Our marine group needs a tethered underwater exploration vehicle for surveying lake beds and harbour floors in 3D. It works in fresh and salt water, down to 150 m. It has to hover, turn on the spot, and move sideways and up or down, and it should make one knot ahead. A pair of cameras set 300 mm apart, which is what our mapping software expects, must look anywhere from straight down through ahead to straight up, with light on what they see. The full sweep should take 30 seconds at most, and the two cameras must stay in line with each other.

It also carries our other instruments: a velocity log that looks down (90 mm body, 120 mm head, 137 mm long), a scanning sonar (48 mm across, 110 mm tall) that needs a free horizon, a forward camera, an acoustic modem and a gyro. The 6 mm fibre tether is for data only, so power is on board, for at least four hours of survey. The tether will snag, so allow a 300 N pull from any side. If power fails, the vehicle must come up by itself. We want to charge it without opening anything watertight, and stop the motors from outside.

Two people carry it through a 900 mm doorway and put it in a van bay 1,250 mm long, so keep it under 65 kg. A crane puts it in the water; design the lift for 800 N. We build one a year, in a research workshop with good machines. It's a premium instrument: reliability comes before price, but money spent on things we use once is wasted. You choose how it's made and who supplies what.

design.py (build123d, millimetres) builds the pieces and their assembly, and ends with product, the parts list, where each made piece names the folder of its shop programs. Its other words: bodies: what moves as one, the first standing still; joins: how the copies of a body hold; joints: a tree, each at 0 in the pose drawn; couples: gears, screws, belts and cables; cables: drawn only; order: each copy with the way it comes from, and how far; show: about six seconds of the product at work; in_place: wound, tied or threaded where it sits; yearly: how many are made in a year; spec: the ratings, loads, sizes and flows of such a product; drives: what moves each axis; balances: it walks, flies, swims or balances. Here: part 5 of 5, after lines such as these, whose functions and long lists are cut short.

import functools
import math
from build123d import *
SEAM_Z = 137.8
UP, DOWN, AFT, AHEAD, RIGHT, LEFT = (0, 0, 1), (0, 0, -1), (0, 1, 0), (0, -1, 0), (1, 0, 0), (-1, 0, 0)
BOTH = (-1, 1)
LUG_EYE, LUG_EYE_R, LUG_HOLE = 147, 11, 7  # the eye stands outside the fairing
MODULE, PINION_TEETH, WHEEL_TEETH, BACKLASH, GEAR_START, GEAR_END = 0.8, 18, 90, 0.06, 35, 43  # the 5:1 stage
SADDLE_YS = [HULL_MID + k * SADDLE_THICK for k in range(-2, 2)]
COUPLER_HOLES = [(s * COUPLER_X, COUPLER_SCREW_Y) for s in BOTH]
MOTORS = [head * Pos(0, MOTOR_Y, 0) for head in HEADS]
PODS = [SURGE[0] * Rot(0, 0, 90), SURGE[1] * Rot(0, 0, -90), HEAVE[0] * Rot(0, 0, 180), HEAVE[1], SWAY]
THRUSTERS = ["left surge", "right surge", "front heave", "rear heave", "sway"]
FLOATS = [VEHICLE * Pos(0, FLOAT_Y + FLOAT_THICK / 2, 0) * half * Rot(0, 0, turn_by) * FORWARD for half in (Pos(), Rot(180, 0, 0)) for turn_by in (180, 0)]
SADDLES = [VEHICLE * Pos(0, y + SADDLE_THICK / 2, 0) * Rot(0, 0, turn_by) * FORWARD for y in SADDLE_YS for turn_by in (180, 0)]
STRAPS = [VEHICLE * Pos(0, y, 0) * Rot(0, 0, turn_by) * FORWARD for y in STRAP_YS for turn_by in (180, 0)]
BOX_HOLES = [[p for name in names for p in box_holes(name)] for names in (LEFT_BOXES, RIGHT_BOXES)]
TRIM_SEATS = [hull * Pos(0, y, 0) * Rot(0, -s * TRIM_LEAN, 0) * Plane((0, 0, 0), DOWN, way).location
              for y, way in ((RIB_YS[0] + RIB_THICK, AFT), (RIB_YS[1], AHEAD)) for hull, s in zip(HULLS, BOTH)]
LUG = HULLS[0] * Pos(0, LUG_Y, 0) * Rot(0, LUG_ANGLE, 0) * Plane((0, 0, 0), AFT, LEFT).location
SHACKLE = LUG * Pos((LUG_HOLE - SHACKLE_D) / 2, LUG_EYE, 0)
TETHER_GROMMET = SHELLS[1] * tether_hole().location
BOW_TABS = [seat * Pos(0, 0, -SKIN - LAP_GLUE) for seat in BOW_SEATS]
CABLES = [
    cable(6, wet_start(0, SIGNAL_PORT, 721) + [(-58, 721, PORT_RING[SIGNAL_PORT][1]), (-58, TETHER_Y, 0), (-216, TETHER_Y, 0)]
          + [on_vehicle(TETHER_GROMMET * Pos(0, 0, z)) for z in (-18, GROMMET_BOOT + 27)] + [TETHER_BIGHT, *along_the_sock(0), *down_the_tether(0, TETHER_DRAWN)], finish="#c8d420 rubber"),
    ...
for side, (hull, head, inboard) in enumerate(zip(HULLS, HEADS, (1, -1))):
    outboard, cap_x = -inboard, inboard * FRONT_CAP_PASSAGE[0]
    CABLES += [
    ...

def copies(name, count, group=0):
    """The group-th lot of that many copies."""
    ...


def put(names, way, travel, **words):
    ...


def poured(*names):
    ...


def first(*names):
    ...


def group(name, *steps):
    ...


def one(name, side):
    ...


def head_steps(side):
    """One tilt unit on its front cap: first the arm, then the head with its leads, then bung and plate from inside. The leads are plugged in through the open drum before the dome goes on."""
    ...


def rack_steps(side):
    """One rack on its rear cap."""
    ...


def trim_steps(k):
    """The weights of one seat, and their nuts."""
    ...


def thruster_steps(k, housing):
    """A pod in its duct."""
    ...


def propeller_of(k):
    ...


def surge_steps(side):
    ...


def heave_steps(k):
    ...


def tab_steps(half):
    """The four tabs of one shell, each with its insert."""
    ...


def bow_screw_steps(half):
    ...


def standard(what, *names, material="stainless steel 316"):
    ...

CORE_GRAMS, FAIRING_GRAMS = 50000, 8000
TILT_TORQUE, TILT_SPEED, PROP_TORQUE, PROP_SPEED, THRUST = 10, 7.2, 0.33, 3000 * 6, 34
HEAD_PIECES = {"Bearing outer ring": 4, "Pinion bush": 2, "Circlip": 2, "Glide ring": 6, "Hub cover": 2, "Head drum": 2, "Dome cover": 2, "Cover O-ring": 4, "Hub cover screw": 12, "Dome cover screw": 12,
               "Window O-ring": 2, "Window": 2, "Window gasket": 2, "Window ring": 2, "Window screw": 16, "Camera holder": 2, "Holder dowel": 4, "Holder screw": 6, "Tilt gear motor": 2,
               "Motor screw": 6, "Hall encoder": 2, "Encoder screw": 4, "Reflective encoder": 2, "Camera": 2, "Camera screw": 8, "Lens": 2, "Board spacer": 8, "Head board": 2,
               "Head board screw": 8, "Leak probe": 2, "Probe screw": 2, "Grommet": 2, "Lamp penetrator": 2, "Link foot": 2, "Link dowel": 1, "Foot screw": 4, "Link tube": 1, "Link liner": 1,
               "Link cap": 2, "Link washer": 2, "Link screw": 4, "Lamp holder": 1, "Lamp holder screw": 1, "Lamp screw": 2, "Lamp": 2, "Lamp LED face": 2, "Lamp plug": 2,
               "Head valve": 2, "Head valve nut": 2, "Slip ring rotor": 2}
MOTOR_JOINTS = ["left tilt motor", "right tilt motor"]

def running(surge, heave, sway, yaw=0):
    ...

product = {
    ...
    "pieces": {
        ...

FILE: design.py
        **standard("ISO7380 M6x20", "Shell screw"), **standard("ISO7380 M4x10", "Bow screw"), **standard("ROD M5x70", "Trim stud"), **standard("ISO4035 M5", "Stud nut"), **standard("DIN137 M4", "Link washer"),
        **standard("ISO4026 M3x4", "Pinion screw"), **standard("ISO2338 3x10", "Wheel dowel", "Holder dowel", "Arm dowel", "Link dowel"), **standard("ISO2338 3x6", "Cap pin"), **standard("ISO2338 2x16", "Drive pin"),
        **standard("STANDOFF M3x12", "Standoff"), **standard("INSERT M4x8", "Tunnel insert", "Bow insert", material="brass C360"),
        **standard("ISO7089 M5", "Boom washer", "Duct washer", "Propeller washer"), **standard("ISO7089 M6", "Hub washer"), **standard("ISO7089 M8", "Guard washer"),
        **standard("ISO7040 M5", "Duct nut", "Propeller nut", "Trim nut"), **standard("ISO10511 M4", "Deck nut"), **standard("ISO4032 M8", "Eye nut"), **standard("ISO4035 M12x1.5", "Grip nut"),
        **standard("ISO4035 M10x1", "Head valve nut"),
    },
    "bodies": {
        "hull": ["Hull tube-1"],
        "heads": [c for name, count in HEAD_PIECES.items() for c in copies(name, count)],
        **{name: [one(piece, k) for piece in ("Tilt motor shaft", "Tilt pinion", "Pinion screw")] for k, name in enumerate(MOTOR_JOINTS)},
        **{name: [propeller_of(k), *(one(piece, k) for piece in ("Thruster shaft", "Hub washer", "Drive pin", "Propeller washer", "Propeller nut"))] for k, name in enumerate(THRUSTERS)},
    },
    # Screws in metal threads and the plain nuts go in with medium threadlocker; the pod and lamp clamps and the link's right cap are drawn to 1 N m,
    # its left cap until the wave washers are nearly flat.
    # The pinions sit in retaining compound, besides their set screws. The standoffs and the deck's M3 nuts are self-clinching. The locking rings are bonded in a jig that holds their pin slots level.
    # Each cap has its own anode, bonded to it by a screw in a bare thread that holds nothing else and bears on the anode's sleeve.
    "joins": [
        *[[tube, cross, "weld"] for tube in copies("Hull tube", 2) for cross in copies("Cross tube", 2)], ["Tether lug-1", "Hull tube-1", "weld"],  # TIG fillets all round, in a jig
        *[[one("Locking ring", k), one("Hull tube", k % 2), "glue"] for k in range(4)],
        *[[one("Cap clamp", k), piece, "clamp"] for k in range(4) for piece in (one("Locking ring", k), one(("Front cap", "Rear cap")[k // 2], k % 2))],
        *[[half, tube, "clamp"] for half in copies("Lower rib", 2) + copies("Upper rib", 2) for tube in copies("Hull tube", 2)],
        *[[one("Hull float", k), one("Hull tube", k % 2), "glue"] for k in range(len(FLOATS))],
        *[[one("Saddle float", k), one("Saddle float", k + 2), "glue"] for k in range(len(SADDLES) - 2)],
        *[[one("Float strap", k), piece, "tie"] for k in range(len(STRAPS)) for piece in (one("Saddle float", k + 2), one("Hull tube", k % 2))],
        *[[one("Clinch nut", k), one("Rack deck", k >= len(BOX_HOLES[0] + COUPLER_HOLES)), "press"] for k in range(sum(len(holes + COUPLER_HOLES) for holes in BOX_HOLES))],
        ["Link dowel-1", "Link foot-2", "press"], ["Link tube-1", "Link cap-2", "clamp"], ["Link liner-1", "Link tube-1", "clamp"],
        ["Shackle pin-1", "Tether lug-1", "linked"], ["Tether grommet-1", "Lower shell-1", "snap"],
        *[[one("Cap pin", k), one(("Front cap", "Rear cap")[k // 2], k % 2), "press"] for k in range(4)],
        *[[one("Drive pin", k), one("Thruster shaft", k), "press"] for k in range(len(PODS))],
        *[[insert, "Tunnel-1", "press"] for insert in copies("Tunnel insert", 4)],
        ["Nose lap-1", "Lower bow cover-1", "glue"], ["Tail lap-1", "Lower shell-1", "glue"], ["Camera filler-1", "Sensor boom-1", "glue"],
        *[[tab, half, "glue"] for k, half in enumerate(("Upper shell-1", "Lower shell-1")) for tab in copies("Bow tab", 4, k)],  # methacrylate adhesive, with the cover screwed on as the jig
        *[[one("Bow insert", k), one("Bow tab", k), "press"] for k in range(len(BOW_TABS))],
        *[[one(a, k * count + n), one(b, k), how] for k in (0, 1) for a, count, b, how in (
            ("Cross tube seal", 1, "Cross tube", "glue"), ("Head passage seal", 1, "Front cap", "press"),
            ("Tilt pinion", 1, "Tilt motor shaft", "glue"), ("Pinion bush", 1, "Hub cover", "press"), ("Code ring", 1, "Tilt wheel", "glue"),
            ("Stop pin", 2, "Tilt arm", "press"), ("Bearing inner ring", 2, "Journal", "press"), ("Wheel dowel", 1, "Journal", "press"), ("Holder dowel", 2, "Hub cover", "press"),
            ("Standoff", 4, "Rack deck", "press"), ("Encoder ring", 1, "Tilt wheel", "glue"), ("Reflective encoder", 1, "Camera holder", "glue"),
            ("Slip ring", 1, "Journal", "glue"), ("Nose float", 1, "Front cap", "glue"), ("Arm dowel", 2, "Front cap", "press"), ("Thruster pod", 1, "Thruster bracket", "clamp")) for n in range(count)],
        *[[lamp, "Lamp holder-1", "clamp"] for lamp in copies("Lamp", 2)],
    ],
    # For a dive that uses the tilt, both bow covers are unscrewed and the shells stay on: the cameras then see out from straight down through ahead to straight up, except where the boom and its instruments hide part of the picture.
    # The covers are for mapping the seabed, through the belly holes at 0 to 10 degrees, and for transport; the heads swing clear of them, and park their windows behind them.
    "joints": [
        {"name": "tilt", "type": "hinge", "on": "hull", "moves": "heads", "at": [0, 0, SEAM_Z], "axis": LEFT, "range": [0, 180]},
        *[{"name": name, "type": "hinge", "on": "heads", "moves": name, "at": list((place * Pos(0, 0, GEAR_START)).position), "axis": LEFT} for name, place in zip(MOTOR_JOINTS, MOTORS)],
        *[{"name": name, "type": "hinge", "on": "hull", "moves": name, "at": list(place.position), "axis": [round(v) for v in place.z_axis.direction]} for name, place in zip(THRUSTERS, PODS)],
    ],
    "couples": [{"follows": name, "drive": "tilt", "ratio": WHEEL_TEETH / PINION_TEETH, "between": [one("Tilt pinion", k), one("Tilt wheel", k)]} for k, name in enumerate(MOTOR_JOINTS)],
    "drives": [
        *[{"joint": "tilt", "by": [one("Tilt gear motor", k), one("Tilt motor shaft", k)], "rated": TILT_TORQUE, "peak": TILT_TORQUE, "speed": TILT_SPEED} for k in (0, 1)],
        *[{"joint": name, "by": [one("Thruster pod", k), one("Thruster shaft", k)], "rated": PROP_TORQUE, "peak": 0.45, "speed": PROP_SPEED} for k, name in enumerate(THRUSTERS)],
    ],
    "cables": CABLES,
    "order": [
        first("Hull tube-1"), put(copies("Cross tube", 2), RIGHT, 20), put("Hull tube-2", RIGHT, 20), put("Tether lug-1", (-1, 0, -1), 10),
        put(copies("Locking ring", 2), AHEAD, 25), put(copies("Locking ring", 2, 1), AFT, 25),
        poured(*copies("Cross tube seal", 2)),
        *head_steps(0), *head_steps(1),
        group("link", first("Link tube-1"), put("Lamp holder-1", RIGHT, 115), put("Lamp holder screw-1", UP, 40), put("Link liner-1", LEFT, 20), put(["Lamp-1", "Lamp LED face-1"], DOWN, 80),
              put(["Lamp-2", "Lamp LED face-2"], DOWN, 80), put(copies("Lamp screw", 2), RIGHT, 40)),
        group("boom", first("Sensor boom-1"), put(["Sonar-1", "Sonar boot-1", "Camera filler-1"], UP, 20), put(["Front camera-1", "Front camera ring-1", "Front camera glass-1"], UP, 25),
              put(copies("Sonar screw", 3) + copies("Front camera screw", 2), DOWN, 15), put(["Baseline transducer-1", "Acoustic modem-1"], UP, 10), put(copies("Transducer screw", 4), UP, 70)),
        put("@tilt unit-1", AHEAD, 30), put("@tilt unit-2", AHEAD, 30), *rack_steps(0), *rack_steps(1), put("@rack-1", AFT, 480), put("@rack-2", AFT, 480),
        {"put": copies("Cap clamp", 4), "in_place": "opened"},
        # The link is laid into its cradles from below once both front caps are home, and comes off the same way with its two plugs undone.
        put("@link", DOWN, 100), put(copies("Link cap", 2), DOWN, 20), put(copies("Link washer", 2), DOWN, 10), put(copies("Link screw", 4), DOWN, 25), put(copies("Lamp plug", 2), UP, 12),
        put("@boom", UP, 100), put(copies("Boom washer", 4), AHEAD, 5), put(copies("Boom screw", 4), AHEAD, 18),
        heave_steps(0), heave_steps(1), put("@heave-1", DOWN, 200), put("@heave-2", DOWN, 200), put(copies("Upper rib", 2), UP, 110),
        group("centre deck", first("Centre deck-1"), put(copies("Eye post", 2), UP, 20), put(copies("Eye nut", 2), DOWN, 12), put(copies("Lifting eye", 2), UP, 20)),
        put("@centre deck", UP, 110), put(copies("Deck bolt", 4) + copies("Rib bolt", 4), UP, 110),
        put("Velocity log-1", DOWN, 150), put(copies("Velocity log screw", 4), UP, 70),
        put("Guard-1", AFT, 180), put(copies("Guard washer", 2), AHEAD, 10), put(copies("Guard screw", 2), AHEAD, 35),
        surge_steps(0), surge_steps(1), put("@surge-1", LEFT, 40), put("@surge-2", RIGHT, 40),
        *[{"put": [one("Backing plate", k)], "path": [[5 * s, 0, 0], [0, 0, 160]]} for k, s in enumerate(BOTH)], put(copies("Bracket screw", 8), AFT, 35),
        put(copies("Hull float", 2), UP, 130), put(copies("Hull float", 2, 1), DOWN, 130),
        *[group(one("saddle", side), first(one("Saddle float", side)), *[put(one("Saddle float", side + 2 * k), AFT, 10) for k in range(1, len(SADDLE_YS))]) for side in (0, 1)],
        put("@saddle-1", UP, 190), put("@saddle-2", UP, 190), {"put": copies("Float strap", len(STRAPS)), "in_place": "tied"},
        *[step for k in range(len(TRIM_SEATS)) for step in trim_steps(k)],
        group("tether bracket", first("Stern bracket-1"), put("Tether grip-1", LEFT, 20), put("Grip nut-1", RIGHT, 15)),
        put("@tether bracket", AFT, 60), put("Stern bracket-2", AFT, 60), put(copies("Anode", 2, 1), AFT, 10), put(copies("Stern screw", 8) + copies("Anode screw", 2, 1), AFT, 22),
        group("tunnel", first("Tunnel-1"), put(copies("Tunnel insert", 2), LEFT, 10), put(copies("Tunnel insert", 2, 1), RIGHT, 10)),
        group("sway", *thruster_steps(4, "@tunnel")),
        put("@sway", AFT, 140), put("Tunnel mouth-1", LEFT, 20), put("Tunnel mouth-2", RIGHT, 20), put(copies("Tunnel screw", 2), LEFT, 25), put(copies("Tunnel screw", 2, 1), RIGHT, 25),
        group("belly", first("Lower shell-1"), put("Tail lap-1", UP, 15), *tab_steps(1)),
        put(copies("Shell pad", 4, 1), DOWN, 10), put("@belly", DOWN, 150), put(copies("Shell screw", 4, 1), DOWN, 25),
        put("Tether grommet-1", TETHER_GROMMET.z_axis.direction, 10), put("Shackle-1", AFT, 30), put("Shackle pin-1", SHACKLE.z_axis.direction, 28),
        group("back", first("Upper shell-1"), *tab_steps(0)),
        put(copies("Shell pad", 4), UP, 10), put("@back", UP, 200), put(copies("Shell screw", 4), UP, 25),
        group("chin", first("Lower bow cover-1"), put("Nose lap-1", UP, 15)),
        put("@chin", DOWN, 150), *bow_screw_steps(1), put("Upper bow cover-1", UP, 200), *bow_screw_steps(0),
    ],
    "show": [
        {"move": running(0, 1080, 0), "seconds": 1, "steady": True},
        {"light": True, "move": {"tilt": 90, **running(1080, 1440, 0)}, "seconds": 1.5},
        {"move": {"tilt": 180, **running(1080, 1440, 1080, 720)}, "seconds": 1.5},
        {"move": {"tilt": 0, **running(2520, 1800, 1440, 720)}, "seconds": 2},
    ],
    "spec": {"grams": CORE_GRAMS + FAIRING_GRAMS, "size": [800, 1100, None], "volts": 29.6, "ip": 68,
             "loads": [{"joint": "tilt", "newton_metres": TILT_TORQUE}, *[{"on": pod, "newtons": THRUST, "way": AHEAD} for pod in copies("Thruster pod", 2)],
                       *[{"on": eye, "newtons": 400, "way": UP} for eye in copies("Lifting eye", 2)],
                       {"on": "Tether grip-1", "newtons": 300, "way": [-0.6, 0, -0.8]},
                       *[{"on": "Tether lug-1", "newtons": 300, "way": way, "at": list((LUG * Pos(0, LUG_EYE)).position)} for way in ([-0.6, 0, -0.8], AFT, [-0.7, 0, 0.7])]]},
}
